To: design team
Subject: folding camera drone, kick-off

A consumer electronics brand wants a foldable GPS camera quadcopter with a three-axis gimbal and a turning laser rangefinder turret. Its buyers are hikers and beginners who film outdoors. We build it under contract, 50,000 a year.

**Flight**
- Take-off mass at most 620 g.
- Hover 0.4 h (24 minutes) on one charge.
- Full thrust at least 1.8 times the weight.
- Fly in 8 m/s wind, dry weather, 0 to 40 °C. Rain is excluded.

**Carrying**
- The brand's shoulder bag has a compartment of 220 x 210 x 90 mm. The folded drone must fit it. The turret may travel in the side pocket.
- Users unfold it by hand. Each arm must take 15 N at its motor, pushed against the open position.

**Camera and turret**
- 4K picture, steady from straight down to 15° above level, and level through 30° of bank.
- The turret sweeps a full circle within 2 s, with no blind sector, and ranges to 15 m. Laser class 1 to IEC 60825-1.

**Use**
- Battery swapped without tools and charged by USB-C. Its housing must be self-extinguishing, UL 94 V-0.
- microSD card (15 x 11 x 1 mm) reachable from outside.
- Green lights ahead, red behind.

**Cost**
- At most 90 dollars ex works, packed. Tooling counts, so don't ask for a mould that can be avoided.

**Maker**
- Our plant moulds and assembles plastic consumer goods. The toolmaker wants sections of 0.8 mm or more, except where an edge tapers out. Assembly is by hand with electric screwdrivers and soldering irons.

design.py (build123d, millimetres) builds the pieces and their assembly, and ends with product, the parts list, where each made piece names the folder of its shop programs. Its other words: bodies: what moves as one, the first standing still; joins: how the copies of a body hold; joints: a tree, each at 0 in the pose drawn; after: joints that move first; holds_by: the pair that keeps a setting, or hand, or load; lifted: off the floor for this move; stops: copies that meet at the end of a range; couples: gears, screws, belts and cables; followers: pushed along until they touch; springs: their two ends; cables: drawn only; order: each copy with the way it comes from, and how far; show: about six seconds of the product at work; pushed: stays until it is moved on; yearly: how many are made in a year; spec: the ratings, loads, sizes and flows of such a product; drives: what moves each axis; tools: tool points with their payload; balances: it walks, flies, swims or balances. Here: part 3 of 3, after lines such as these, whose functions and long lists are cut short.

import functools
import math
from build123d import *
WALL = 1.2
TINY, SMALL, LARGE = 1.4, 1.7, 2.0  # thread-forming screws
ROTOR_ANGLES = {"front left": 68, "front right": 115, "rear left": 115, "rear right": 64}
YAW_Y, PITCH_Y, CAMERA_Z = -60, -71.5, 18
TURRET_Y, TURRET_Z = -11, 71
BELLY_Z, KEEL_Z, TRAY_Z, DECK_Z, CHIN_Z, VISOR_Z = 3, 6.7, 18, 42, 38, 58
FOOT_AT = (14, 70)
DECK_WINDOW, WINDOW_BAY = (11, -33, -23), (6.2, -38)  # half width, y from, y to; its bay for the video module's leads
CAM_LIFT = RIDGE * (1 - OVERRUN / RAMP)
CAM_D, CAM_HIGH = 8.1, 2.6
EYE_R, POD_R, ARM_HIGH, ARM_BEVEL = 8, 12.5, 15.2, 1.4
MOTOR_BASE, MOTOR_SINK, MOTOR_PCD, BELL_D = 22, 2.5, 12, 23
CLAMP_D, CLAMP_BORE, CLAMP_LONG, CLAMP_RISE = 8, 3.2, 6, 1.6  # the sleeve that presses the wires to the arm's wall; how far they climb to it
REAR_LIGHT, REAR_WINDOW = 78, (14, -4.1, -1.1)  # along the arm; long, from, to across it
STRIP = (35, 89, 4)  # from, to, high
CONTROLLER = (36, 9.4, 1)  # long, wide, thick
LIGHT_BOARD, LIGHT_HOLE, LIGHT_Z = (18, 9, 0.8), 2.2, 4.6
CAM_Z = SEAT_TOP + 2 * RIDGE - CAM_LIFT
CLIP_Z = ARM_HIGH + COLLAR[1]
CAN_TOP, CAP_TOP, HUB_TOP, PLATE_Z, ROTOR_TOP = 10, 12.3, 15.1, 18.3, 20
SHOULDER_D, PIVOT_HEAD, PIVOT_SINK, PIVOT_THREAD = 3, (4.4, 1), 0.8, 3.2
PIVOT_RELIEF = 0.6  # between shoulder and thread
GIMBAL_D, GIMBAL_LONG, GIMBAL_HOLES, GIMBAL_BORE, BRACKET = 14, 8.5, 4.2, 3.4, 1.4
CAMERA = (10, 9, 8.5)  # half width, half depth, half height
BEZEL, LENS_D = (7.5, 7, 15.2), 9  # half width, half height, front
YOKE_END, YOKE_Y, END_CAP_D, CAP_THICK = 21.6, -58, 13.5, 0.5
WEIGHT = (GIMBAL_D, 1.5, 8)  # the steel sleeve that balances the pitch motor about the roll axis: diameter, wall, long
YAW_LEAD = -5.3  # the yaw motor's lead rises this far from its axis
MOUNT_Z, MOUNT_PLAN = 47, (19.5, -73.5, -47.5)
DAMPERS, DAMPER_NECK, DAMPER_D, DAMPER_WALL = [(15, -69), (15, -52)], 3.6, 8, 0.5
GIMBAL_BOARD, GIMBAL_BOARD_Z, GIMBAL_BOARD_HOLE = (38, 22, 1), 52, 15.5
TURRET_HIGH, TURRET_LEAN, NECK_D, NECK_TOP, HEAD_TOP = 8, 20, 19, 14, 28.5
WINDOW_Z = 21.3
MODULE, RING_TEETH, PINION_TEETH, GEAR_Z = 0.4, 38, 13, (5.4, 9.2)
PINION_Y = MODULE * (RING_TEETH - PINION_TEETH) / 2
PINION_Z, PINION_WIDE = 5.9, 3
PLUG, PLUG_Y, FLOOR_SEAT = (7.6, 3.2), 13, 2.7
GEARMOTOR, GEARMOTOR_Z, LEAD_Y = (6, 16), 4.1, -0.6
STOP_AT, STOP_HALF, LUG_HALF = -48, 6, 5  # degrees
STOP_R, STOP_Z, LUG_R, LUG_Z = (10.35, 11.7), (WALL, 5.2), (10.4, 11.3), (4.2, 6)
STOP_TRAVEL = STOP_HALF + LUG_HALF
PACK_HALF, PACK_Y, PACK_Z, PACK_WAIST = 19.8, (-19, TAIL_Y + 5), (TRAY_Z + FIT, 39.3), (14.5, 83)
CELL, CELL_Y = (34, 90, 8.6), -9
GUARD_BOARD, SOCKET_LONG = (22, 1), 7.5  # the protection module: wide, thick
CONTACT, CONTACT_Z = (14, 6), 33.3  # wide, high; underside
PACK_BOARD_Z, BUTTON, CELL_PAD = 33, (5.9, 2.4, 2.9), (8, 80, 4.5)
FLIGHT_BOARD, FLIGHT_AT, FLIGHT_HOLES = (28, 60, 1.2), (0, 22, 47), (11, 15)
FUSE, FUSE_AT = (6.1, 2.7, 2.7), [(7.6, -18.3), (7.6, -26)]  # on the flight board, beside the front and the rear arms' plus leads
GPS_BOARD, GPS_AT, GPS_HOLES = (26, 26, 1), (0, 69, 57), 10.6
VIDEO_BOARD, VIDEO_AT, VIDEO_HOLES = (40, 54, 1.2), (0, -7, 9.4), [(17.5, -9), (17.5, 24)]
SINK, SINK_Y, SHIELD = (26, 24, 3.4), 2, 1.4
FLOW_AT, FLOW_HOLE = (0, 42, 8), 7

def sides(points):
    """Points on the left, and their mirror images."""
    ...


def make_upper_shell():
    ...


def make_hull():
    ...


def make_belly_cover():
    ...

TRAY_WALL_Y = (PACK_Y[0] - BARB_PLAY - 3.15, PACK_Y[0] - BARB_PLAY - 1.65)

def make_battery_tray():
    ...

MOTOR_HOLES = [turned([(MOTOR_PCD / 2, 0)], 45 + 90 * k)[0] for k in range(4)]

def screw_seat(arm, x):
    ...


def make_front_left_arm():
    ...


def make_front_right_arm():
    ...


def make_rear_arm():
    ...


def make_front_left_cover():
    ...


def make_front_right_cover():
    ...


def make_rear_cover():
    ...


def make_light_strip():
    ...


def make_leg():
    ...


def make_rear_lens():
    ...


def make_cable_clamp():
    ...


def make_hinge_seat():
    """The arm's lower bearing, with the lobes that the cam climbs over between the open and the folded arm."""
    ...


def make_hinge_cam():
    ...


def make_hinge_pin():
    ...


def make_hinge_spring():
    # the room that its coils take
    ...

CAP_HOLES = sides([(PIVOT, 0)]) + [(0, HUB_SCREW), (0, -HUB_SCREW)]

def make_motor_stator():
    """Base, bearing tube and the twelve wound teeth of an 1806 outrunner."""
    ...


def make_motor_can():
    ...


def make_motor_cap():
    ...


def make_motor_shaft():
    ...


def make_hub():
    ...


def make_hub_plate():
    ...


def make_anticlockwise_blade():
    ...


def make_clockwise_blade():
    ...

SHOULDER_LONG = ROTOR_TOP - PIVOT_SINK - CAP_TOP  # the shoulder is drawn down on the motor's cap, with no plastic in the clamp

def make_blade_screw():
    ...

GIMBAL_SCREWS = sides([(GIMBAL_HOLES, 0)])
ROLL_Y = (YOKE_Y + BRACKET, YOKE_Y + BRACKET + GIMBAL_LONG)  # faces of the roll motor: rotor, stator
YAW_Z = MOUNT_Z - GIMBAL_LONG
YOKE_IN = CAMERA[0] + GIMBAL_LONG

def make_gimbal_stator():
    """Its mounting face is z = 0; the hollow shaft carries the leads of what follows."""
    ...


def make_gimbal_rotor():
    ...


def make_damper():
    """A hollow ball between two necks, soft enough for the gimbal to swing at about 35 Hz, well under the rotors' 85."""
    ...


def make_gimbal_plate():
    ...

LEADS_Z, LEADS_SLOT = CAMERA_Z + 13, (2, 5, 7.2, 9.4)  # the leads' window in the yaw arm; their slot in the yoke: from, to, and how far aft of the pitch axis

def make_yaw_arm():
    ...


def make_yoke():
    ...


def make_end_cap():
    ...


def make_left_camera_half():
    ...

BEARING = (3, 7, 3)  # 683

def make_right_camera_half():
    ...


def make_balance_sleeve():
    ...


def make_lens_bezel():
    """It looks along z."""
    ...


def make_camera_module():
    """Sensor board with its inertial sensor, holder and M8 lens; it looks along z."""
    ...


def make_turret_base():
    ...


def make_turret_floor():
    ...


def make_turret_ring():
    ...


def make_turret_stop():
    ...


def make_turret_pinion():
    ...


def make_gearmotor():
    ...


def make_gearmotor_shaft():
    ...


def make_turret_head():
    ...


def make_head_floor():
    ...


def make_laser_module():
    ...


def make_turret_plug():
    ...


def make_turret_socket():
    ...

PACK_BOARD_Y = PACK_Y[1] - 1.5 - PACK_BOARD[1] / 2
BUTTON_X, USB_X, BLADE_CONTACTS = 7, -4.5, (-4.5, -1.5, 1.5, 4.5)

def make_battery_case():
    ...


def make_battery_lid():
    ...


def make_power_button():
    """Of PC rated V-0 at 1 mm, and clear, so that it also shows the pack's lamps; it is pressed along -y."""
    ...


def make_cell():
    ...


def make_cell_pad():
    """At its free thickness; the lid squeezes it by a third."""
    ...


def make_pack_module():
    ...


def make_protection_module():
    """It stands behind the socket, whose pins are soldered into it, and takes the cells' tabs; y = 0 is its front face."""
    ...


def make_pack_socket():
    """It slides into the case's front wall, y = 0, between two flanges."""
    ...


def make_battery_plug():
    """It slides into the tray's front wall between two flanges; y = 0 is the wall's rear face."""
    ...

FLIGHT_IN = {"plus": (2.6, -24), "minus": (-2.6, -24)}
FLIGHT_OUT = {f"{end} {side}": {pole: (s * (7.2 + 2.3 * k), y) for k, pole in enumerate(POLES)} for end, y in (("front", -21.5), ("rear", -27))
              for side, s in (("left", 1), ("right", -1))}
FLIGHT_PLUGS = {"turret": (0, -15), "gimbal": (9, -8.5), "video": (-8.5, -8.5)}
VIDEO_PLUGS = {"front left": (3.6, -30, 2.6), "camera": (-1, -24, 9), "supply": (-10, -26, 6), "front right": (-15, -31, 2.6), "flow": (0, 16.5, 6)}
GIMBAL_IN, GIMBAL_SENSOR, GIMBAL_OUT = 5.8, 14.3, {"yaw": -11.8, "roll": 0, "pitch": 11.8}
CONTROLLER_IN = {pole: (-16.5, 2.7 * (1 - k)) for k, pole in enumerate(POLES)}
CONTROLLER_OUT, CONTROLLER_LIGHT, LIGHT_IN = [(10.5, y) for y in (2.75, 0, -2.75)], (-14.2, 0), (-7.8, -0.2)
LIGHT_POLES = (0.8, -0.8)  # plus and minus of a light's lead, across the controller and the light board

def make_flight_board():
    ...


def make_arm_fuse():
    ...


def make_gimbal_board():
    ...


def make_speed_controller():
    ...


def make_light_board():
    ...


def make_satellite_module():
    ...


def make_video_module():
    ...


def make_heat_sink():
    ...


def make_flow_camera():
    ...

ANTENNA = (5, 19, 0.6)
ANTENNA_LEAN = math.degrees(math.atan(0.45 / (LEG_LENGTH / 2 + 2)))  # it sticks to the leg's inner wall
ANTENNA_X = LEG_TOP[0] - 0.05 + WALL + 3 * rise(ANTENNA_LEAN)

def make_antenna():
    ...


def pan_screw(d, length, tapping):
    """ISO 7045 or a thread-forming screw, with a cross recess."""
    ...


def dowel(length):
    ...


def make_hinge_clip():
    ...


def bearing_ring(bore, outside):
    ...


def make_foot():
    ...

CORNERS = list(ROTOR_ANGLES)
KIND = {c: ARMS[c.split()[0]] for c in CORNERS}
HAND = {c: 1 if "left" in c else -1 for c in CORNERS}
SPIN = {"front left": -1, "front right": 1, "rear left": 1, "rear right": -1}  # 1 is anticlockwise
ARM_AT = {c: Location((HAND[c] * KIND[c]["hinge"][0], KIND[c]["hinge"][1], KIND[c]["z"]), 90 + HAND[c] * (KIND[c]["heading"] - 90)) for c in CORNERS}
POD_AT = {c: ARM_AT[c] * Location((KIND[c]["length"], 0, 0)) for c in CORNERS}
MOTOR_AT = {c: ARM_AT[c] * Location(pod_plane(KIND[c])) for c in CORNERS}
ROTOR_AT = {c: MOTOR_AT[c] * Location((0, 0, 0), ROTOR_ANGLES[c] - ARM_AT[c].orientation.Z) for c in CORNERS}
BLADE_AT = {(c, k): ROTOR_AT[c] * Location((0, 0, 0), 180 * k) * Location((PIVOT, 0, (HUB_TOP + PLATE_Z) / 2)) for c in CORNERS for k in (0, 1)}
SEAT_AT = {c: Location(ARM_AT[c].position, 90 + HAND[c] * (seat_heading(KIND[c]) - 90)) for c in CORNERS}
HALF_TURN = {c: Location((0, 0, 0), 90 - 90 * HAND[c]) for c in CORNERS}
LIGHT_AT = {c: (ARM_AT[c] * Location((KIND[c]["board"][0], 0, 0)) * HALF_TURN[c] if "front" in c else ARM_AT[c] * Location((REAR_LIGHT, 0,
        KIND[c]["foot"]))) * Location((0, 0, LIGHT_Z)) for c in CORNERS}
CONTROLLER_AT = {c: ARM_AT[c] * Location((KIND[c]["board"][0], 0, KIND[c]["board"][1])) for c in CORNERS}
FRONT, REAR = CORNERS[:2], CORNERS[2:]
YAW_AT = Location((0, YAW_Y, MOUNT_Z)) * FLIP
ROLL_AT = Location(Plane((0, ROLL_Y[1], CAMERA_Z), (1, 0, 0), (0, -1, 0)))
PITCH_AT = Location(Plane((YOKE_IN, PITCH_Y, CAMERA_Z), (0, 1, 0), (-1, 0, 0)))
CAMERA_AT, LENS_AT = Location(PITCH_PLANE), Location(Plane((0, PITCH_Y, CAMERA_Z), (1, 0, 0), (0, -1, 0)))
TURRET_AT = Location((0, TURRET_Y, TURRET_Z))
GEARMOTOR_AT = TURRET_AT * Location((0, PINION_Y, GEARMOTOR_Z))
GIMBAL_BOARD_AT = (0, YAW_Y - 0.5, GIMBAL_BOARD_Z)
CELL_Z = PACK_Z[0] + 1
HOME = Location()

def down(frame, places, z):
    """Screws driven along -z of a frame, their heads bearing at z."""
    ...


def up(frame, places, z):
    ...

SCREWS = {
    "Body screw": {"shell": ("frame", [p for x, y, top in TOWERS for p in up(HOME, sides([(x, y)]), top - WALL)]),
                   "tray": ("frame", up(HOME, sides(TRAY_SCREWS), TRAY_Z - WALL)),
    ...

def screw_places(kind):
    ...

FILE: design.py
def screws_of(use=None, body=None):
    """Names of the screws of one use, or of one body."""
    return [f"{kind}-{n + 1}" for kind, uses in SCREWS.items()
            for n, (u, b) in enumerate((u, b) for u, (b, places) in uses.items() for _ in places) if u == use or b == body]


if __name__ == "__main__":
    cam, spring, leg, antenna, lens, light_strip = make_hinge_cam(), make_hinge_spring(), make_leg(), make_antenna(), make_rear_lens(), make_light_strip()
    rear_arm, rear_cover, controller, light = make_rear_arm(), make_rear_cover(), make_speed_controller(), make_light_board()
    stator, can, motor_cap, shaft, hub, hub_plate = make_motor_stator(), make_motor_can(), make_motor_cap(), make_motor_shaft(), make_hub(), make_hub_plate()
    clockwise, anticlockwise, blade_screw = make_clockwise_blade(), make_anticlockwise_blade(), make_blade_screw()
    gimbal_stator, gimbal_rotor, damper, end_cap = make_gimbal_stator(), make_gimbal_rotor(), make_damper(), make_end_cap()
    hinge_seat, hinge_pin, hinge_clip = make_hinge_seat(), make_hinge_pin(), make_hinge_clip()
    foot, cell, cell_pad, clamp, arm_fuse = make_foot(), make_cell(), make_cell_pad(), make_cable_clamp(), make_arm_fuse()
    assembly = Compound(children=[
        HOME * make_hull(),  # Hull-1
        HOME * make_upper_shell(),  # Upper shell-1
        HOME * make_belly_cover(),  # Belly cover-1
        HOME * make_battery_tray(),  # Battery tray-1
        *[p * foot for p in down(HOME, sides([FOOT_AT]), BELLY_Z)],  # Foot
        ARM_AT["front left"] * make_front_left_arm(),  # Front left arm-1
        ARM_AT["front right"] * make_front_right_arm(),  # Front right arm-1
        *[ARM_AT[c] * rear_arm for c in REAR],  # Rear arm
        ARM_AT["front left"] * make_front_left_cover(),  # Front left cover-1
        ARM_AT["front right"] * make_front_right_cover(),  # Front right cover-1
        *[ARM_AT[c] * rear_cover for c in REAR],  # Rear cover
        *[ARM_AT[c] * Location(((STRIP[0] + STRIP[1]) / 2, 0, 0)) * HALF_TURN[c] * light_strip for c in FRONT],  # Light strip
        *[POD_AT[c] * leg for c in FRONT],  # Leg
        *[LIGHT_AT[c] * Location((0, 0, -LIGHT_Z)) * lens for c in REAR],  # Rear lens
        *[ARM_AT[c] * Location((KIND[c]["screws"][0], 0, screw_seat(KIND[c], KIND[c]["screws"][0]))) * clamp for c in CORNERS],  # Cable clamp
        *[POD_AT[c] * Location((ANTENNA_X, 0, -1)) * Rotation(0, -ANTENNA_LEAN, 0) * antenna for c in FRONT],  # Antenna
        *[CONTROLLER_AT[c] * controller for c in CORNERS],  # Speed controller
        *[LIGHT_AT[c] * light for c in FRONT],  # Green light board
        *[LIGHT_AT[c] * light for c in REAR],  # Red light board
        *[SEAT_AT[c] * hinge_seat for c in CORNERS],  # Hinge seat
        *[ARM_AT[c] * hinge_pin for c in CORNERS],  # Hinge pin
        *[ARM_AT[c] * Location((0, 0, CLIP_Z)) * hinge_clip for c in CORNERS],  # Hinge clip
        *[ARM_AT[c] * Location((0, 0, CAM_Z)) * cam for c in CORNERS],  # Hinge cam
        *[ARM_AT[c] * Location((0, 0, CAM_Z + CAM_HIGH)) * spring for c in CORNERS],  # Hinge spring
        *[MOTOR_AT[c] * stator for c in CORNERS],  # Motor stator
        *[ROTOR_AT[c] * can for c in CORNERS],  # Motor can
        *[ROTOR_AT[c] * motor_cap for c in CORNERS],  # Motor cap
        *[ROTOR_AT[c] * shaft for c in CORNERS],  # Motor shaft
        *[ROTOR_AT[c] * hub for c in CORNERS],  # Hub
        *[ROTOR_AT[c] * hub_plate for c in CORNERS],  # Hub plate
        *[p * clockwise for (c, _), p in BLADE_AT.items() if SPIN[c] < 0],  # Clockwise blade
        *[p * anticlockwise for (c, _), p in BLADE_AT.items() if SPIN[c] > 0],  # Anticlockwise blade
        *[p * blade_screw for p in screw_places("Blade screw")],  # Blade screw
        *[p * damper for p in down(HOME, sides(DAMPERS), DECK_Z)],  # Damper
        HOME * make_gimbal_plate(),  # Gimbal plate-1
        *[p * gimbal_stator for p in (YAW_AT, ROLL_AT, PITCH_AT)],  # Gimbal stator
        *[p * gimbal_rotor for p in (YAW_AT, ROLL_AT, PITCH_AT)],  # Gimbal rotor
        HOME * make_yaw_arm(),  # Yaw arm-1
        HOME * make_yoke(),  # Yoke-1
        *[p * end_cap for p in down(CAMERA_AT, [(0, 0)], YOKE_END) + up(CAMERA_AT, [(0, 0)], -YOKE_END)],  # End cap
        CAMERA_AT * Location((0, 0, -YOKE_END)) * dowel(6),  # Pitch pin-1
        CAMERA_AT * Location((0, 0, 0.3 - YOKE_IN)) * bearing_ring(BEARING[0], 4.3),  # Bearing inner ring-1
        CAMERA_AT * Location((0, 0, 0.3 - YOKE_IN)) * bearing_ring(4.36, BEARING[1]),  # Bearing outer ring-1
        CAMERA_AT * make_left_camera_half(),  # Left camera half-1
        CAMERA_AT * make_right_camera_half(),  # Right camera half-1
        CAMERA_AT * Location((0, 0, -CAMERA[0] - WEIGHT[2])) * make_balance_sleeve(),  # Balance sleeve-1
        LENS_AT * make_lens_bezel(),  # Lens bezel-1
        LENS_AT * make_camera_module(),  # Camera module-1
        Location(GIMBAL_BOARD_AT) * make_gimbal_board(),  # Gimbal board-1
        TURRET_AT * make_turret_base(),  # Turret base-1
        TURRET_AT * make_turret_floor(),  # Turret floor-1
        TURRET_AT * make_turret_ring(),  # Turret ring-1
        TURRET_AT * Location((0, 0, 0), STOP_AT) * make_turret_stop(),  # Turret stop-1
        TURRET_AT * make_turret_head(),  # Turret head-1
        TURRET_AT * make_head_floor(),  # Head floor-1
        TURRET_AT * make_laser_module(),  # Laser module-1
        GEARMOTOR_AT * make_gearmotor(),  # Gearmotor-1
        GEARMOTOR_AT * make_gearmotor_shaft(),  # Gearmotor shaft-1
        TURRET_AT * Location((0, PINION_Y, PINION_Z)) * make_turret_pinion(),  # Turret pinion-1
        TURRET_AT * Location((0, PLUG_Y, 0)) * make_turret_plug(),  # Turret plug-1
        TURRET_AT * Location((0, PLUG_Y, 0)) * make_turret_socket(),  # Turret socket-1
        HOME * make_battery_case(),  # Battery case-1
        HOME * make_battery_lid(),  # Battery lid-1
        *[Location((0, CELL_Y, CELL_Z + k * CELL[2])) * cell for k in (0, 1)],  # Cell
        *[p * cell_pad for p in down(HOME, sides([(11.5, CELL_Y + CELL[1] / 2)]), CELL_Z + 2 * CELL[2])],  # Cell pad
        Location((0, PACK_BOARD_Y, PACK_BOARD_Z)) * make_pack_module(),  # Pack module-1
        Location((BUTTON_X, PACK_Y[1] - 1.15, PACK_BOARD_Z + 1.25)) * make_power_button(),  # Power button-1
        Location((0, PACK_Y[0], CONTACT_Z)) * make_pack_socket(),  # Pack socket-1
        Location((0, PACK_Y[0] + SOCKET_LONG, CELL_Z)) * make_protection_module(),  # Protection module-1
        Location((0, TRAY_WALL_Y[1], CONTACT_Z)) * make_battery_plug(),  # Battery plug-1
        Location(FLIGHT_AT) * make_flight_board(),  # Flight board-1
        *[p * arm_fuse for p in down(Location(FLIGHT_AT), sides(FUSE_AT), FLIGHT_BOARD[2])],  # Arm fuse
        Location(GPS_AT) * make_satellite_module(),  # Satellite module-1
        Location(VIDEO_AT) * make_video_module(),  # Video module-1
        Location((0, SINK_Y, VIDEO_AT[2] - SHIELD)) * make_heat_sink(),  # Heat sink-1
        Location(FLOW_AT) * make_flow_camera(),  # Flow camera-1
        *[p * pan_screw(LARGE, 6, True) for p in screw_places("Body screw")],  # Body screw
        *[p * pan_screw(SMALL, 6, True) for p in screw_places("Cover screw")],  # Cover screw
        *[p * pan_screw(SMALL, 5, True) for p in screw_places("Board screw")],  # Board screw
        *[p * pan_screw(TINY, 4, True) for p in screw_places("Short screw")],  # Short screw
        *[p * pan_screw(2, 4, False) for p in screw_places("Motor screw")],  # Motor screw
        *[p * pan_screw(1.6, 4, False) for p in screw_places("Gimbal screw")],  # Gimbal screw
    ])


# ---------------------------------------------------------------- cables
ALONG_X = (1, 0, 0)
RED, DARK, WHITE = "red rubber", "black rubber", "white rubber"
MAIN_WIRE, ARM_WIRE, PHASE_WIRE = 2.6, 1.4, 1.2  # over thin 150 C insulation: AWG 16 for 27 A, AWG 22 for 6.6 A, and the motor's own AWG 24
BAY_Y = WINDOW_BAY[1] + 2


def run(body, frame, *points):
    return [(body, (frame * Location(p)).position) for p in points]

def lead(d, finish, *runs):
    """A smooth cable through the points of its runs."""
    bodies, at = zip(*[station for r in runs for station in r])
    steps = [b - a for a, b in zip(at, at[1:])]
    ways = [(a.normalized() * b.length + b.normalized() * a.length).normalized() for a, b in zip(steps, steps[1:])]
    ends = [s.normalized() * (2 * s.normalized().dot(w)) - w for s, w in ((steps[0], ways[0]), (steps[-1], ways[-1]))]
    return {"d": d, "finish": finish, "through": [[b, [round(v, 2) for v in p], [round(v, 3) for v in w]] for b, p, w in zip(bodies, at, [ends[0], *ways, ends[1]])]}


def pair(d, apart, *runs):
    """Plus and minus, side by side; apart is the way from the middle to the plus core."""
    return [lead(d, finish, *[[(body, p + Vector(apart) * (s * d / 2)) for body, p in r] for r in runs]) for s, finish in ((1, RED), (-1, DARK))]


def wrap_side(c):
    """The side on which the wires pass the hinge's barrel, so that folding winds them on."""
    return -HAND[c] * math.copysign(1, KIND[c]["fold"])


def clamped(c, z):
    """Between the clamp's sleeve and the arm's wall."""
    x, v = KIND[c]["screws"][0], wrap_side(c) * (CLAMP_D / 2 + 0.5)
    return run(f"{c} arm", ARM_AT[c], (x - 3, v, z + 0.7 * CLAMP_RISE), (x, v, z + CLAMP_RISE), (x + 3, v * 0.96, z + 1.5 * CLAMP_RISE))


def through_hinge(c, z):
    s = wrap_side(c)
    return run(f"{c} arm", ARM_AT[c], *[(u, s * v, z) for u, v in ((-8, 2), (-4.2, 4.25), (0, 5.95), (4.3, 4.25), (9, 3.6))]) + clamped(c, z)


def down_the_well(x, y=-29):
    """From the deck's window to the room under the tray."""
    return [(x, y + 1.8, 44.6), (x, y, 39.5), (x, y, 22), (x, y + 2, 16.6), (x, y + 7.5, 14.6)]


def to_video(name, x):
    """Down through the window's bay and round the video module's front edge, to a socket on its underside."""
    px, py, _ = VIDEO_PLUGS[name]
    z = VIDEO_AT[2] - 0.9
    return [(x, BAY_Y, 39), (x, BAY_Y, 20), (x, BAY_Y, z + 3), (x * 0.95, BAY_Y + 2.6, z - 0.1), ((x + 3 * px) / 4, py - 1.8, z - 0.1), (px, py, z)]


def arm_leads(c):
    arm, h, s, body, leads = KIND[c], HAND[c], wrap_side(c), f"{c} arm", []
    top, length = arm["board"][1] + CONTROLLER[2], arm["length"]
    for k, (pole, finish, d) in enumerate((("plus", RED, ARM_WIRE), ("signal", WHITE, 1.2), ("minus", DARK, ARM_WIRE))):
        (x, y), z = FLIGHT_OUT[c][pole], 5.2 - 1.4 * k
        y, high = FLIGHT_AT[1] + y, arm["z"] + z
        if c in FRONT:
            deck = FLIGHT_AT[2] + FLIGHT_BOARD[2]
            # the arch gives the 14 mm that folding winds onto the hinge
            way = [(x, y, deck), (x, y - 0.6, deck + 8), (x, y - 6.5, deck + 15), (x, y - 13, deck + 11), (x - h * 0.5 * k, -15.5, high + 5.5),
                   (h * (7 + 0.4 * k), -20.5, high + 2.5), (h * 6.2, -26, high + 0.8), (h * 7.4, -30, high), (h * 10.6, -32.2, high)]
        else:
            lane = h * (7.4 + 1.4 * k)
            bight = [(h * u, v, high + lift) for u, v, lift in ((13, 38, 2.6), (17.5, 48, 2), (15.5, 56, 1.4), (8, 59.5, 0.8), (3.2, 65, 0.3), (5, 72, 0), (11, 75.3, 0),
                                                                (18, 77, 0))]  # slack for folding
            way = [(x, y, FLIGHT_AT[2] - d / 2), (x * 0.98, -10, 46.1), (lane, -21, 46.3), *down_the_well(lane), (lane + h * 2, 20, 14.6), *bight]
        u, v = CONTROLLER_IN[pole]
        u += arm["board"][0]
        leads.append(lead(d, finish, run("frame", HOME, *way), through_hinge(c, z),
                          run(body, ARM_AT[c], (u - 5, v + (s * 3.3 - v) / 8, top + d / 2 - 0.2), (u, v, top + d / 2))))
    for (u, v), lane in zip(CONTROLLER_OUT, (4.1, 2.85, -2.9)):  # phases
        u, dip = u + arm["board"][0], max(arm["pod"] - 7, arm["foot"] + 2.2)
        if c in FRONT:
            way = [(u + 7, v, top + 1.4), (arm["screws"][1], lane, top + 0.4), (length - 17.5, v * 0.6, dip + 1.2)]
        else:
            way = [(u + 7, v, top + 1.8), (REAR_LIGHT + 4, lane, top + 1.9), (arm["screws"][1] - 3, lane, dip + 4.2), (arm["screws"][1] + 1.2, lane, dip + 1.52)]
        leads.append(lead(PHASE_WIRE, DARK, run(body, ARM_AT[c], (u, v, top + PHASE_WIRE / 2), *way, (length - 12.8, v * 0.45, dip), (length - 9.3, v * 0.45, dip + 2.6),
                                                (length - 8.9, v * 0.45, arm["pod"] - 0.4))))
    for v, finish in zip(LIGHT_POLES, (RED, DARK)):  # the light's lead; its cores cross over the front right board, which lies turned round
        if c in FRONT:
            way, face = [(-10.8, v, -1.4), *[(0, 0.6, -1.8 + v / 2)][:h < 0]], LIGHT_BOARD[2] + 0.3
        else:
            way, face = [(-6, -1.5 + v, -2), (15, -1.2 + v, -1.8)], -0.3
        leads.append(lead(0.6, finish, run(body, CONTROLLER_AT[c], (CONTROLLER_LIGHT[0], CONTROLLER_LIGHT[1] + v, -0.3), *way),
                          run(body, LIGHT_AT[c], (LIGHT_IN[0], LIGHT_IN[1] + v, face))))
    if c in FRONT:
        leads.append(lead(0.8, DARK, run("frame", HOME, *to_video(c, h * 4.9)[::-1], (h * 4.8, BAY_Y + 0.2, 47), (h * 4, -35, 54), (h * 3, -38, 58), (h * 2.2, -42, 55.5),
                                         (h * 3, -41.5, 51), (h * 6.2, -37.8, 49.2), (h * 10, -34, arm["z"] + 6.5)),
                          through_hinge(c, 6.5), run(body, ARM_AT[c], (40, s * 3, 11), (50, s * 3, 12.2), (62, s * 3, 12.3), (76, s * 3, 12.2), (86, s * 3, 11),
                                                     (arm["screws"][1], s * 3.2, 7), (length - 12, s, 4.2)),
                          run(body, POD_AT[c], (3.3, 0, 3.6), (7.3, 0, 0), (ANTENNA_X + ANTENNA[2] + 0.45, 0, -5))))
    return leads


def gimbal_leads():
    """Bundles of loose fine wires: seven to each motor, four to the camera's inertial sensor, and twelve micro-coaxial cores from its image sensor."""
    # the wires are threaded singly through the hollow shafts, and their crimped contacts go into their plugs afterwards; the camera's plug, 1 x 2.6 across, goes first, end on
    middle, half, y = GIMBAL_BOARD_AT[1], GIMBAL_BOARD[1] / 2, PITCH_Y
    top, level, back = GIMBAL_BOARD_Z + GIMBAL_BOARD[2] + 1.5, GIMBAL_BOARD_Z - 2, ROLL_Y[1]

    def from_plug(x, way):
        edge = middle + way * half
        return run("frame", HOME, (x, edge, top), (x, edge + way * 3.6, (top + level) / 2), (x * 0.9, edge, level))

    def yaw_shaft(x, aft, side):
        return (run("frame", HOME, (x, YAW_Y + aft + side * 2.2, level + 0.2), (x, YAW_Y + aft, MOUNT_Z + 0.6), (x, YAW_Y + aft, MOUNT_Z - 1))
                + run("yaw arm", HOME, (x, YAW_Y + aft, YAW_Z + 1), (x, YAW_Y + aft + 0.3, YAW_Z - 2), (x, YAW_Y + 4.5, LEADS_Z + 1.2 + aft)))

    def roll_shaft(lane):
        behind = ((0, LEADS_Z), (2.8, LEADS_Z - 1), (3.7, LEADS_Z - 4), (3.7, CAMERA_Z + 3.5), (2.8, CAMERA_Z + 0.9), (0, CAMERA_Z), (-2, CAMERA_Z))
        return (run("yaw arm", HOME, *[(lane, back + v, z) for v, z in behind])
                + run("yoke", Location((0, 0, CAMERA_Z + lane)), (-0.5, YOKE_Y + 3, 0), (0, YOKE_Y + 0.5, 0.2), (2, YOKE_Y - 1, 2.2), (5, YOKE_Y - 1, 3.3),
                      (13, YOKE_Y - 1.3, 3.3)))

    def pitch_shaft(lane):
        return (run("yoke", Location((0, 0, CAMERA_Z + lane)), (YOKE_IN - 1.8, y + 9.4, 3.2), (YOKE_IN + 1, y + 8.2, 3.1), (YOKE_IN + 2.3, y + 5.5, 3.1),
                    (YOKE_IN + 2.4, y + 2.6, 2.1), (YOKE_IN + 1.7, y + 0.6, 0.2), (YOKE_IN, y + 0.2, -0.45), (YOKE_IN - 2, y + 0.2, -0.45))
                + run("camera", Location((0, 0, CAMERA_Z + lane - 0.45)), (CAMERA[0] + 1, y + 0.2, 0), (CAMERA[0] - 2, y + 0.2, 0), (3, y - 0.2, 0)))

    return [
        lead(0.9, DARK, from_plug(GIMBAL_OUT["yaw"], -1), run("frame", HOME, (-2.5, YAW_Y + YAW_LEAD - 1, level), (0, YAW_Y + YAW_LEAD, MOUNT_Z))),
        lead(0.9, DARK, from_plug(GIMBAL_OUT["roll"], -1), yaw_shaft(0, -1, -1), run("yaw arm", HOME, (0, back - 2.5, LEADS_Z - 2.5), (0, back - 1, CAMERA_Z + GIMBAL_D / 2))),
        lead(0.9, DARK, from_plug(GIMBAL_OUT["pitch"], -1), yaw_shaft(-1, 0, -1), roll_shaft(-1), run("yoke", HOME, (YOKE_IN - 1.5, y + 10, CAMERA_Z + 1.8),
                                                                                                     (YOKE_IN - 1, y + 6.9, CAMERA_Z + 1.2))),
        lead(0.7, WHITE, from_plug(GIMBAL_SENSOR, 1), yaw_shaft(0.9, 0, 1), roll_shaft(0.9), pitch_shaft(0.9)),
        lead(1, DARK, run("frame", HOME, *to_video("camera", 0.5)[::-1], (0.4, BAY_Y - 1.5, level - 3.5), (0, -47, level)), yaw_shaft(0, 0.2, 1), roll_shaft(0), pitch_shaft(0)),
    ]


def flight_plug(name):
    """Where a lead leaves its upright plug on the flight board."""
    (x, y), top = FLIGHT_PLUGS[name], FLIGHT_AT[2] + FLIGHT_BOARD[2] + 4.3
    return x, FLIGHT_AT[1] + y, top


def body_leads():
    leads, deck = [], FLIGHT_AT[2] + FLIGHT_BOARD[2]
    guard, over = PACK_Y[0] + SOCKET_LONG + GUARD_BOARD[1], CELL_Z + 2 * CELL[2] + 1.3
    for (x, y), finish in zip(FLIGHT_IN.values(), (RED, DARK)):
        nose, low = TRAY_WALL_Y[0] - 1.5, CONTACT_Z + 2
        leads.append(lead(MAIN_WIRE, finish, run("frame", HOME, (x, nose, low), (x, nose - 5.5, low + 2.3), (x, nose - 7.8, low + 7.8), (x, nose - 5.5, low + 13.3),
                                                 (x, nose, low + 15.6), (x, nose + 6, low + 15.2), (x, -10, deck + 1.6), (x, FLIGHT_AT[1] + y, deck + MAIN_WIRE / 2))))
        for k in (0, 1):
            z, lane = CELL_Z + (k + 0.5) * CELL[2], math.copysign(4.2, x) * (1 - 2 * k)
            leads.append(lead(1.3, finish, run("frame", HOME, (lane, CELL_Y, z), (lane, (CELL_Y + guard) / 2, z + 0.1), (lane, guard, z + 0.4))))
    # only the charging current and the switch's signal go to the tail, under the compass
    leads += pair(1.2, ALONG_X, run("frame", HOME, (0, guard, over), (0, 40, over), (0, 80, over - 0.1), (0, PACK_BOARD_Y - 3, PACK_BOARD_Z + 1.6)))
    x, y, z = flight_plug("turret")  # the loop lets the shell be lifted 60 and laid aside
    leads += pair(1.2, ALONG_X, run("frame", HOME, (x, y, z), (x, y + 1.5, z + 3), (2, y + 7, z + 4), (8, 30, z + 4), (7, 44, z + 4.5), (0, 48, z + 5.5), (-7, 44, z + 6.5),
                                    (-7, 28, z + 8), (-2, 10, z + 8.5), (0, TURRET_Y + PLUG_Y + 1.3, z + 10), (0, TURRET_Y + PLUG_Y, TURRET_Z - 5)))
    x, y, z = flight_plug("gimbal")
    leads += pair(1, ALONG_X, run("frame", HOME, (x, y, z), (x - 0.5, y - 1.8, z + 4), (x - 3, y - 7.5, z + 5.4), (4.4, -4, z + 3), (4.6, -20, z + 2.4),
                                  (GIMBAL_IN, -42, GIMBAL_BOARD_Z + 2.8), (GIMBAL_IN, GIMBAL_BOARD_AT[1] + GIMBAL_BOARD[1] / 2, GIMBAL_BOARD_Z + 2.5)))
    x, y, z = flight_plug("video")
    leads += pair(1, ALONG_X, run("frame", HOME, (x, y, z), (x + 0.5, y - 1.8, z + 4), (x + 3, y - 7.5, z + 5.4), (-4.4, -4, z + 3), (-4.4, -16, z + 2.4),
                                  (-3, -28, z + 1.8), (-2.4, BAY_Y + 0.8, 48), *to_video("supply", -2.4)))
    rear = FLIGHT_AT[1] + FLIGHT_BOARD[1] / 2
    leads += pair(1.2, ALONG_X, run("frame", HOME, (0, rear, deck + 1.5), (0, rear + 8, deck + 3.6), (0, GPS_AT[1], GPS_AT[2] - 2.8)))
    x, y, _ = VIDEO_PLUGS["flow"]  # the loop lets the belly be held 45 away
    leads += pair(0.8, (0, 0, 1), run("frame", HOME, (0, FLOW_AT[1] - 2, FLOW_AT[2] + 1.8), (2, 35.5, 10), (13, 34, 8.5), (16, 31, 8), (13, 28.5, 8), (-12, 28.5, 8),
                                      (-15, 25.5, 8), (-12, 23, 8), (-3, 23, 8.3), (x, y + 3, VIDEO_AT[2] - 0.9)))
    # in the turret: the laser's lead drops through the neck, the motor's rises through the floor
    to_plug = lambda z: [(6, 4.6, z), (4.4, 8.9, z), (2.2, PLUG_Y - 0.4, WALL + 1.95)]
    leads += pair(0.5, ALONG_X, run("turret", TURRET_AT, (0, -2.2, WINDOW_Z + 1), (0, 0, WINDOW_Z - 2), (0, 0, NECK_TOP), (0, -0.3, GEAR_Z[1] + 0.5)),
                  run("frame", TURRET_AT, (0.7, -1.4, 6.6), (3.2, -1.8, 4.4), *to_plug(3.4)))
    tail, bend = GEARMOTOR_Z - GEARMOTOR[1], (PINION_Y - LEAD_Y) / 2
    leads += pair(0.5, ALONG_X, run("frame", TURRET_AT, (0, PINION_Y, tail), (0, LEAD_Y + bend, tail - bend), (0, LEAD_Y, tail - 0.3), (0, LEAD_Y, tail + 2),
                                    (0, LEAD_Y, -3), (0, LEAD_Y, 0.6),
                                    (0.8, LEAD_Y - 0.4, 2.9), (3.2, LEAD_Y - 0.3, 3.8), (5.7, 1.6, 3), *to_plug(2.7)))
    return leads


CABLES = [*[cable for c in CORNERS for cable in arm_leads(c)], *body_leads(), *gimbal_leads()]

# ---------------------------------------------------------------- product
GREY, BLACK = "#b9bbc4 plastic", "#1b1b1d plastic"
MOTOR, GIMBAL_MOTOR = "brushless outrunner motor 1806, 1700 rpm/V, 7.6 V, 14 W in hover", "hollow-shaft gimbal motor 14 x 8.5 with linear Hall sensors, 7.6 V 0.2 A"
TURRET_MOTOR = "6 mm DC gear motor 79:1 with position sensor, 5 V 0.1 A"


def made(name, material, finish, **more):
    return {name: {"folder": name.lower().replace(" ", "_"), "material": material, "finish": finish, **more}}


def bought(name, what, finish=None, grams=None, **more):
    return {name: {"bought": what, **({"finish": finish, "grams": grams} if finish else {}), **more}}


def tapped(places, d, pitch, z0, z1):
    return [{"male": False, "d": d, "pitch": pitch, "from": [*p, z0], "to": [*p, z1]} for p in places]


def spot(frame, x=0, y=0, z=0):
    return [round(v, 3) for v in (frame * Location((x, y, z))).position]


N = {c: k + 1 for k, c in enumerate(CORNERS)}
ARM = dict(zip(CORNERS, ["Front left arm-1", "Front right arm-1", "Rear arm-1", "Rear arm-2"]))
COVER = dict(zip(CORNERS, ["Front left cover-1", "Front right cover-1", "Rear cover-1", "Rear cover-2"]))
LENS = dict(zip(CORNERS, ["Light strip-1", "Light strip-2", "Rear lens-1", "Rear lens-2"]))
LIGHT = dict(zip(CORNERS, ["Green light board-1", "Green light board-2", "Red light board-1", "Red light board-2"]))
SEAT = {c: f"Hinge seat-{N[c]}" for c in CORNERS}
BLADE = {key: f"{name} blade-{k + 1}" for name, spin in (("Clockwise", -1), ("Anticlockwise", 1)) for k, key in enumerate(b for b in BLADE_AT if SPIN[b[0]] == spin)}
PIVOTS = {(c, k): f"{c} blade {k + 1}" for c, k in BLADE_AT}
BLADE_SWING = (-92, 130)  # until the blade meets its hub
X, Y, Z, UNDER = [1, 0, 0], [0, 1, 0], [0, 0, 1], [0, 0, -1]
THRUST = {c: [round(v, 5) for v in Plane(MOTOR_AT[c]).z_dir] for c in CORNERS}


def put(copies, way=None, travel=30):
    copies = [copies] if isinstance(copies, str) else copies
    return {"put": copies, "from": way, "travel": travel} if way else {"put": copies}


def group(name, *steps):
    return {"group": name, "steps": list(steps)}


def rotor_parts(c):
    return [f"Motor {part}-{N[c]}" for part in ("can", "cap", "shaft")]


def arm_steps(c):
    n = N[c]
    aside, leg = [group(f"{c} cover", put(COVER[c]), put(LENS[c], Z, 10), put(LIGHT[c], Z, 10), put(screws_of(f"{c} light"), Z, 10))], []
    if c in FRONT:
        aside.append(group(f"{c} leg", put(f"Leg-{n}"), put(f"Antenna-{n}", Z, 40)))
        leg = [put(f"@{c} leg", UNDER, 20), put(screws_of(f"{c} leg"), UNDER, 50)]
    return [*aside, group(f"{c} arm", put(ARM[c]), put([f"Motor stator-{n}", *rotor_parts(c)], THRUST[c]), put(screws_of(f"{c} motor"), [-v for v in THRUST[c]], 20),
                          put(f"Speed controller-{n}", UNDER, 20),
                          put(f"Cable clamp-{n}", UNDER, 15), put(f"@{c} cover", UNDER, 20), put(screws_of(f"{c} cover"), UNDER, 15), *leg,
                          put(f"Hinge spring-{n}", UNDER, 20), put(f"Hinge cam-{n}", UNDER, 15), put(SEAT[c], UNDER, 15), put(f"Hinge pin-{n}", UNDER, 30),
                          put(f"Hinge clip-{n}", [round(-v, 3) for v in Plane(ARM_AT[c]).x_dir], 12))]


def propeller_steps(c):
    return [put(copies, THRUST[c], 15) for copies in (f"Hub-{N[c]}", screws_of(f"{c} hub"), [BLADE[c, 0], BLADE[c, 1]], f"Hub plate-{N[c]}", screws_of(f"{c} blades"))]


def folded(c):
    """Blades swung together and turned aside, before their arm folds."""
    return {f"{c} rotor": ASIDE[c], PIVOTS[c, 0]: 88, PIVOTS[c, 1]: -88}


STOWED = {c: round((90 + HAND[c] * (KIND[c]["heading"] + (-173 if c in FRONT else 151) - 90) - ROTOR_ANGLES[c] - 90) % 360) for c in CORNERS}
TUCK = 45  # degrees: the rear blades are swung in last, once the front arms have passed over them
ASIDE = {c: STOWED[c] - HAND[c] * TUCK * (c in REAR) for c in CORNERS}
FOLDED = {c: HAND[c] * KIND[c]["fold"] for c in CORNERS}
BEHIND = dict(zip(FRONT, REAR))


def spun(turns, more=dict.fromkeys(CORNERS, 0)):
    return {f"{c} rotor": 360 * turns * SPIN[c] + more[c] for c in CORNERS}


product = {
    "name": "Folding GPS camera quadcopter",
    "yearly": 50000,
    "balances": True,
    "pieces": {
        **made("Hull", "ABS", GREY), **made("Upper shell", "ABS", GREY), **made("Belly cover", "ABS", GREY), **made("Battery tray", "ABS", GREY),
        **made("Front left arm", "PC-ABS", GREY), **made("Front right arm", "PC-ABS", GREY), **made("Rear arm", "PC-ABS", GREY),
        **made("Front left cover", "ABS", GREY), **made("Front right cover", "ABS", GREY), **made("Rear cover", "ABS", GREY), **made("Leg", "PC-ABS", GREY),
        **made("Light strip", "PC", "#1c6b22 plastic"), **made("Rear lens", "PC", "#8c1a16 plastic"),
        **made("Hinge cam", "acetal (POM)", "white plastic"), **made("Hinge spring", "spring steel", "steel"), **made("Hinge seat", "PA6", BLACK),
        **made("Hinge pin", "cold-heading steel C10C", "nickel steel"), **made("Balance sleeve", "mild steel S235", "blackened steel"),
        **made("Hub", "PA6-GF30", BLACK), **made("Hub plate", "PA6-GF30", BLACK), **made("Clockwise blade", "PA6-GF30", "#2b2b2c plastic"),
        **made("Anticlockwise blade", "PA6-GF30", "#2b2b2c plastic"),
        **made("Blade screw", "bolt steel 23MnB4", "blackened steel",
               threads=[{"male": True, "d": 2, "pitch": 0.4, "from": [0, 0, -SHOULDER_LONG - PIVOT_RELIEF], "to": [0, 0, -SHOULDER_LONG - PIVOT_THREAD]}]),
        **made("Cable clamp", "silicone", "black rubber"), **made("Gimbal plate", "PC-ABS", BLACK), **made("Yaw arm", "PC-ABS", BLACK), **made("Yoke", "PC-ABS", BLACK),
        **made("End cap", "aluminium 5052-H32", "aluminium"), **made("Left camera half", "ABS", BLACK), **made("Right camera half", "ABS", BLACK),
        **made("Lens bezel", "ABS", "#4a4a4e plastic"),
        **made("Turret base", "ABS", "#2e2e2f plastic"), **made("Turret floor", "ABS", BLACK), **made("Turret head", "ABS", "#2e2e2f plastic"),
        **made("Head floor", "ABS", BLACK),
        **made("Turret ring", "acetal (POM)", BLACK), **made("Turret pinion", "PA6", "white plastic"), **made("Turret stop", "PA6", "white plastic"),
        **made("Battery case", "ABS V0", GREY), **made("Battery lid", "ABS V0", GREY), **made("Power button", "PC", "clear"), **made("Cell pad", "foam", "black rubber"),
        **made("Heat sink", "aluminium 6063-T6", "aluminium"),
        **made("Flight board", "FR4", "black plastic"), **made("Gimbal board", "FR4", "black plastic"), **made("Speed controller", "FR4", "black plastic"),
        **made("Green light board", "FR4", "white plastic"), **made("Red light board", "FR4", "white plastic"),
        **bought("Motor stator", MOTOR, "copper", 10.5, threads=tapped(MOTOR_HOLES, 2, 0.4, -MOTOR_SINK, 1)), **bought("Motor can", MOTOR, "chrome", 5.5),
        **bought("Motor cap", MOTOR, "black paint", 2.4,
                 threads=tapped(CAP_HOLES[:2], 2, 0.4, CAP_TOP - PIVOT_RELIEF, 8.6) + tapped(CAP_HOLES[2:], 2, 0.4, CAP_TOP, 8.6)),
        **bought("Motor shaft", MOTOR, "chrome", 0.6),
        **bought("Gimbal stator", GIMBAL_MOTOR, "black paint", 3.2, threads=tapped(GIMBAL_SCREWS, 1.6, 0.35, 0, 3.4)),
        **bought("Gimbal rotor", GIMBAL_MOTOR, "black paint", 2.6, threads=tapped(GIMBAL_SCREWS, 1.6, 0.35, GIMBAL_LONG, 5.5)),
        **bought("Gearmotor", TURRET_MOTOR, "steel", 1.8), **bought("Gearmotor shaft", TURRET_MOTOR, "steel", 0.1),
        **bought("Camera module", "4K camera module with M8 lens and inertial sensor, 3.3 V 0.6 W", "#10162a plastic", 4),
        **bought("Laser module", "laser ranging module, 20 m, class 1, 5 V 0.4 W", "#8d9096 paint", 2.5),
        **bought("Satellite module", "GPS and compass module with 18 mm patch antenna, 5 V 0.2 W", "#c9b79a plastic", 9),
        **bought("Video module", "5 GHz WiFi video and 2.4 GHz radio module with microSD socket, 5 V 2.5 W", "dark green plastic", 12),
        **bought("Flow camera", "optical flow camera module, 5 V 0.1 W", "black plastic", 1.2),
        **bought("Arm fuse", "chip fuse 6.1 x 2.7, 8 A", "white plastic", 0.1),
        **bought("Antenna", "self-adhesive strip antenna 5 x 19 with coaxial lead", "black plastic", 0.4),
        **bought("Cell", "lithium polymer pouch cell 863490, 3.8 V 3400 mAh 10C", "aluminium", 65),
        **bought("Protection module", "2S protection and balance module with 30 A fuse, thermistor and switching transistors, 30 A", "dark green plastic", 2),
        **bought("Pack module", "2S USB-C charger module with power switch and lamps, 8.7 V 1 A", "dark green plastic", 2),
        **bought("Pack socket", "4-blade battery socket, 30 A", "black plastic", 1.5), **bought("Battery plug", "4-blade battery plug, 30 A", "black plastic", 1.6),
        **bought("Turret plug", "keyed 6-pin plug, 1.0 mm pitch", "black plastic", 0.2),
        **bought("Turret socket", "keyed 6-pin panel socket, 1.0 mm pitch", "black plastic", 0.3),
        **bought("Damper", "hollow silicone gimbal damper ball 8 x 5, 30 Shore A", "black rubber", 0.13, material="silicone"),
        **bought("Foot", "FOOT 8x3"), **bought("Hinge clip", "DIN6799 2.3"), **bought("Pitch pin", "ISO2338 3x6"),
        **bought("Bearing inner ring", "BEARING 683"), **bought("Bearing outer ring", "BEARING 683"),
        **bought("Body screw", "TAPPING 2x6"), **bought("Cover screw", "TAPPING 1.7x6"), **bought("Board screw", "TAPPING 1.7x5"),
        **bought("Short screw", "TAPPING 1.4x4"),
        **bought("Motor screw", "ISO7045 M2x4"), **bought("Gimbal screw", "ISO7045 M1.6x4"),
    },
    "bodies": {
        "frame": ["Hull-1"],
        **{f"{c} arm": [ARM[c], COVER[c], LENS[c], LIGHT[c], f"Cable clamp-{N[c]}", f"Speed controller-{N[c]}", f"Motor stator-{N[c]}", f"Hinge spring-{N[c]}",
                        *screws_of(body=f"{c} arm"),
                        *([f"Leg-{N[c]}", f"Antenna-{N[c]}"] if c in FRONT else [])] for c in CORNERS},
        **{f"{c} cam": [f"Hinge cam-{N[c]}"] for c in CORNERS},
        **{f"{c} rotor": [*rotor_parts(c), f"Hub-{N[c]}", f"Hub plate-{N[c]}", *screws_of(body=f"{c} rotor")] for c in CORNERS},
        **{PIVOTS[b]: [BLADE[b]] for b in BLADE_AT},
        "yaw arm": ["Yaw arm-1", "Gimbal rotor-1", "Gimbal stator-2", *screws_of(body="yaw arm")],
        "yoke": ["Yoke-1", "Gimbal rotor-2", "Gimbal stator-3", "End cap-1", "End cap-2", "Pitch pin-1", "Bearing inner ring-1", *screws_of(body="yoke")],
        "camera": ["Left camera half-1", "Right camera half-1", "Lens bezel-1", "Camera module-1", "Gimbal rotor-3", "Bearing outer ring-1", "Balance sleeve-1",
                   *screws_of(body="camera")],
        "turret": ["Turret ring-1", "Turret head-1", "Head floor-1", "Laser module-1", *screws_of(body="turret")],
        "turret pinion": ["Turret pinion-1", "Gearmotor shaft-1"],
        "turret stop": ["Turret stop-1"],
    },
    "joins": [
        # threadlocker, wherever a screw turns with a rotor or shakes with a motor
        *[[screw, f"Motor cap-{N[c]}", "glue"] for c in CORNERS for screw in screws_of(body=f"{c} rotor")],
        *[[screw, f"Motor stator-{N[c]}", "glue"] for c in CORNERS for screw in screws_of(f"{c} motor")],
        *[[screw, f"Gimbal {part}-{n + 1}", "glue"] for n, axis in enumerate(("yaw", "roll", "pitch")) for part in ("stator", "rotor")
          for screw in screws_of(f"{axis} {part}")],

        *[[LENS[c], COVER[c], "glue"] for c in REAR], *[[f"Cable clamp-{N[c]}", ARM[c], "press"] for c in CORNERS],
        *[[f"Foot-{n}", "Belly cover-1", "glue"] for n in (1, 2)], *[[f"Antenna-{n}", f"Leg-{n}", "glue"] for n in (1, 2)],
        *[[f"End cap-{n}", "Yoke-1", "glue"] for n in (1, 2)],
        *[[f"Damper-{n}", other, "snap"] for n in (1, 2, 3, 4) for other in ("Hull-1", "Gimbal plate-1")],
        ["Pitch pin-1", "Yoke-1", "glue"], ["Bearing inner ring-1", "Pitch pin-1", "press"], ["Bearing outer ring-1", "Right camera half-1", "glue"],
        *[[SEAT[c], "Hull-1" if c in FRONT else "Belly cover-1", "press"] for c in CORNERS],
        ["Balance sleeve-1", "Right camera half-1", "glue"], ["Protection module-1", "Pack socket-1", "solder"],
        ["Lens bezel-1", "Left camera half-1", "glue"], ["Heat sink-1", "Video module-1", "glue"],
        *[[f"Arm fuse-{n}", "Flight board-1", "solder"] for n in (1, 2, 3, 4)],
        ["Gearmotor-1", "Turret floor-1", "glue"], ["Turret pinion-1", "Gearmotor shaft-1", "press"], ["Turret plug-1", "Turret floor-1", "glue"],
        ["Turret socket-1", "Upper shell-1", "glue"],
        ["Turret base-1", "Upper shell-1", "snap"], ["Battery lid-1", "Battery case-1", "weld"], ["Battery case-1", "Hull-1", "snap"],
        ["Cell-1", "Battery case-1", "glue"], ["Cell-2", "Cell-1", "glue"], *[[f"Cell pad-{n}", "Cell-2", "glue"] for n in (1, 2)],
    ],
    "joints": [
        *[{"name": f"{c} fold", "type": "hinge", "on": "frame", "moves": f"{c} arm", "at": spot(ARM_AT[c], z=ARM_HIGH / 2), "axis": Z, "range": sorted((0, FOLDED[c])),
           "holds_by": [f"Hinge cam-{N[c]}", SEAT[c]],
           "lifted": True, "after": {**folded(c), **({**folded(BEHIND[c]), f"{BEHIND[c]} fold": FOLDED[BEHIND[c]]} if c in FRONT else {})}} for c in CORNERS],
        *[{"name": f"{c} cam", "type": "slide", "on": f"{c} arm", "moves": f"{c} cam", "at": spot(ARM_AT[c], z=CAM_Z), "axis": Z, "range": [0, CAM_LIFT + 0.1]}
          for c in CORNERS],
        *[{"name": f"{c} rotor", "type": "hinge", "on": f"{c} arm", "moves": f"{c} rotor", "at": spot(ROTOR_AT[c], z=4), "axis": THRUST[c]} for c in CORNERS],
        *[{"name": PIVOTS[b], "type": "hinge", "on": f"{b[0]} rotor", "moves": PIVOTS[b], "at": spot(p), "axis": THRUST[b[0]],
           "range": sorted(SPIN[b[0]] * a for a in BLADE_SWING), "holds_by": "load"} for b, p in BLADE_AT.items()],
        {"name": "gimbal yaw", "type": "hinge", "on": "frame", "moves": "yaw arm", "at": spot(YAW_AT, z=4), "axis": Z, "range": [-15, 15]},
        {"name": "gimbal roll", "type": "hinge", "on": "yaw arm", "moves": "yoke", "at": spot(ROLL_AT, z=4), "axis": Y, "range": [-35, 35]},
        {"name": "gimbal pitch", "type": "hinge", "on": "yoke", "moves": "camera", "at": spot(CAMERA_AT), "axis": X, "range": [-40, 115]},
        {"name": "turret", "type": "hinge", "on": "frame", "moves": "turret", "at": spot(TURRET_AT, z=TURRET_HIGH), "axis": Z, "range": [-180, 180]},
        {"name": "turret pinion", "type": "hinge", "on": "frame", "moves": "turret pinion", "at": spot(GEARMOTOR_AT), "axis": Z},
        {"name": "turret stop", "type": "hinge", "on": "frame", "moves": "turret stop", "at": spot(TURRET_AT, z=STOP_Z[0] + 1), "axis": Z, "range": [-STOP_TRAVEL, STOP_TRAVEL]},
    ],
    "stops": [{"joint": f"{c} fold", "at": 0, "between": [ARM[c], "Hull-1"]} for c in CORNERS]
    + [{"joint": f"{c} fold", "at": FOLDED[c], "between": [ARM[c], "Upper shell-1" if c in FRONT else "Hull-1"]} for c in CORNERS]
    + [{"joint": "turret stop", "at": s * STOP_TRAVEL, "between": ["Turret stop-1", "Turret floor-1"]} for s in (1, -1)],
    "followers": [{"joint": f"{c} cam", "between": [f"Hinge cam-{N[c]}", SEAT[c]], "toward": -1} for c in CORNERS]
    + [{"joint": "turret stop", "between": ["Turret stop-1", "Turret ring-1"], "pushed": True}],
    "springs": [{"copy": f"Hinge spring-{N[c]}", "from": [f"{c} cam", spot(ARM_AT[c], z=CAM_Z + CAM_HIGH)], "to": [f"{c} arm", spot(ARM_AT[c], z=ARM_HIGH - WALL)]}
                for c in CORNERS],
    "couples": [{"follows": "turret pinion", "drive": "turret", "ratio": RING_TEETH / PINION_TEETH, "between": ["Turret pinion-1", "Turret ring-1"]}],
    # 1700 rpm/V gives 5.6 mN m an ampere: 4.5 A rated, 6.6 A peak. A rotor carries its share at 5100 rpm with 17 mN m, and pulls 2.8 N at 7600
    "drives": [
        *[{"joint": f"{c} rotor", "by": [f"Motor stator-{N[c]}", f"Motor can-{N[c]}"], "rated": 0.025, "peak": 0.037, "speed": 45600} for c in CORNERS],
        *[{"joint": f"gimbal {axis}", "by": [f"Gimbal stator-{n + 1}", f"Gimbal rotor-{n + 1}"], "rated": 0.003, "peak": 0.006, "speed": 100}
          for n, axis in enumerate(("yaw", "roll", "pitch"))],
        {"joint": "turret", "by": ["Gearmotor-1", "Gearmotor shaft-1"], "rated": 0.01, "peak": 0.025, "speed": 240},
    ],
    "tools": [{"on": "Camera module-1", "at": spot(LENS_AT, z=BEZEL[2]), "payload_kg": 0}],
    # Rails: pack, 7.6 V, 8 A mean and 27 A peak, from the cells' tabs through the protection module's switch and 30 A fuse and the blade plug to the flight board's planes;
    # 5 V 2 A and 3.3 V 0.3 A from the flight board's regulators; 3.3 V on each speed controller; behind a 0.75 A resettable fuse, 7.6 V 0.6 A and 3.3 V 0.1 A on the gimbal board.
    # Rotor motors: three phases from the speed controller in each arm, which has plus (from an 8 A fuse on the flight board), minus and a signal lead through its hinge; it also feeds the arm's light.
    # Gimbal motors and their Hall sensors: the gimbal board's three drivers, by wires through the hollow shafts.
    # Camera: one lead from its inertial sensor to the gimbal board, and one from its image sensor to the video module.
    # Turret motor, its sensor and the laser: the flight board's driver and inputs, by the six-pin plug.
    # Satellite module, video module: a plugged lead each; the flow camera and the legs' antennas hang on the video module.
    # The arms' wires are clamped in each arm. At the flight board a bead of rubber glue holds them, which isn't drawn
    # There is no stop button: the pack's power button opens the protection module's switch, and the processor stops the motors.
    # Each speed controller also cuts its own motor when a blade is blocked or the signal stops.
    "cables": CABLES,
    "order": [
        *[step for c in CORNERS for step in arm_steps(c)],
        group("camera right", put("Right camera half-1"), put(["Bearing outer ring-1", "Bearing inner ring-1"], [-1, 0, 0], 10)),
        group("camera", put("Left camera half-1"), put(["Gimbal stator-3", "Gimbal rotor-3"], X, 15), put(screws_of("pitch rotor"), [-1, 0, 0], 15),
              put("Camera module-1", [-1, 0, 0], 25),
              put("@camera right", [-1, 0, 0], 20), put(screws_of("camera"), [-1, 0, 0], 25), put("Balance sleeve-1", [-1, 0, 0], 15),
              put("Lens bezel-1", [0, -1, 0], 15)),
        group("yoke", put("Yoke-1"), put(["Gimbal stator-2", "Gimbal rotor-2"], Y, 15), put(screws_of("roll rotor"), [0, -1, 0], 30), put("@camera", [0, -1, 0], 30),
              put(screws_of("pitch stator"), X, 15), put("Pitch pin-1", [-1, 0, 0], 15), put("End cap-1", X, 10), put("End cap-2", [-1, 0, 0], 10)),
        group("gimbal", put("Yaw arm-1"), put(["Gimbal stator-1", "Gimbal rotor-1"], Z, 15), put(screws_of("yaw rotor"), UNDER, 35), put("@yoke", [0, -1, 0], 30),
              put(screws_of("roll stator"), Y, 15)),
        group("shell", put("Upper shell-1"), put("Turret socket-1", UNDER, 40)),
        group("tray", put("Battery tray-1"), put("Battery plug-1", Z, 15)),
        group("video", put("Video module-1"), put("Heat sink-1", UNDER, 10)),
        group("flight", put("Flight board-1"), put([f"Arm fuse-{n}" for n in (1, 2, 3, 4)], Z, 10)),
        group("belly", put("Belly cover-1"), put("Flow camera-1", Z, 15), put(screws_of("flow"), Z, 15)),
        group("turret head", put("Turret head-1"), put("Laser module-1", UNDER, 20), put("Head floor-1", UNDER, 15)),
        group("turret floor", put("Turret floor-1"), put(["Gearmotor-1", "Gearmotor shaft-1"], UNDER, 25), put("Turret pinion-1", Z, 10),
              put("Turret plug-1", UNDER, 15), put("Turret stop-1", Z, 10)),
        group("turret", put("Turret base-1"), put("Turret ring-1", UNDER, 20), put("@turret head", Z, 15), put(screws_of("head"), UNDER, 25),
              put("@turret floor", UNDER, 20), put(screws_of("turret"), UNDER, 20)),
        group("contacts", put("Protection module-1"), put("Pack socket-1", [0, -1, 0], 10)),
        group("battery", put("Battery case-1"), put("Cell-1", Z), put("Cell-2", Z), put(["Cell pad-1", "Cell pad-2"], Z, 10), put("@contacts", Z, 25),
              put("Pack module-1", Z, 15),
              put(screws_of("pack"), Z, 15), put("Power button-1", Z, 15), put("Battery lid-1", Z, 10)),
        put("Hull-1"), put([f"Damper-{n}" for n in (1, 2, 3, 4)], Z, 15), put("Gimbal plate-1", Z, 15), put("@gimbal", UNDER, 50), put(screws_of("yaw stator"), Z, 15),
        put("Gimbal board-1", Z, 15), put(screws_of("gimbal"), Z, 15),
        put("@tray", UNDER, 40), put(screws_of("tray"), UNDER, 20),
        # each arm comes with its hinge shut in; its leads are laid while the hull is open above and below
        put("@front left arm", Z), put("@front right arm", Z), put("@rear left arm", UNDER), put("@rear right arm", UNDER),
        # the video module covers the rear arms' leads; antennas, camera, supply and flow camera are then plugged into its underside
        put("@video", UNDER, 15), put(screws_of("video"), UNDER, 15), put("@belly", UNDER, 40), put(screws_of("belly"), UNDER, 15), put(["Foot-1", "Foot-2"], UNDER, 10),
        # all wires are soldered to the flight board before it is screwed down, and the shell closes last, once its socket's lead is plugged in
        put("@flight", Z, 20), put(screws_of("flight"), Z, 20), put("Satellite module-1", Z, 15), put(screws_of("satellite"), Z, 15),
        put("@shell", Z, 40), put(screws_of("shell"), UNDER, 70),
        *[step for c in CORNERS for step in propeller_steps(c)],
        put("@turret", Z, 25), put("@battery", Y, 130),
    ],
    "show": [
        {"light": True, "seconds": 0.3},
        {"move": {**spun(2), "turret": 120, "gimbal yaw": 12}, "seconds": 1.1, "steady": True},
        {"move": {**spun(6), "turret": -120, "gimbal yaw": -12, "gimbal roll": 20, "gimbal pitch": 30}, "seconds": 1.4, "steady": True},
        {"move": {**spun(10), "turret": 60, "gimbal yaw": 0, "gimbal roll": -20, "gimbal pitch": 75}, "seconds": 1.4, "steady": True},
        {"move": {**spun(12, ASIDE), "turret": 0, "gimbal roll": 0, "gimbal pitch": 0}, "seconds": 1, "steady": True},
        {"move": {PIVOTS[b]: folded(b[0])[PIVOTS[b]] for b in PIVOTS}, "seconds": 0.6},
        {"move": {f"{c} fold": FOLDED[c] for c in REAR}, "seconds": 0.8},
        {"move": {f"{c} fold": FOLDED[c] for c in FRONT}, "seconds": 0.8},
        {"move": spun(12, STOWED), "seconds": 0.3},
    ],
    "spec": {"grams": 550, "volts": 7.6, "watts": 62, "run_hours": 0.4,
             # each rotor's full thrust, and a hand that swings an arm open against its stop
             "loads": [*[{"on": f"Hub-{N[c]}", "newtons": 2.8, "way": THRUST[c]} for c in CORNERS],
                       *[{"on": ARM[c], "newtons": 15, "at": spot(POD_AT[c], z=KIND[c]["pod"] - 3),
                          "way": [round(v, 3) for v in Plane(ARM_AT[c]).y_dir * -math.copysign(1, FOLDED[c])]} for c in CORNERS]]},
}
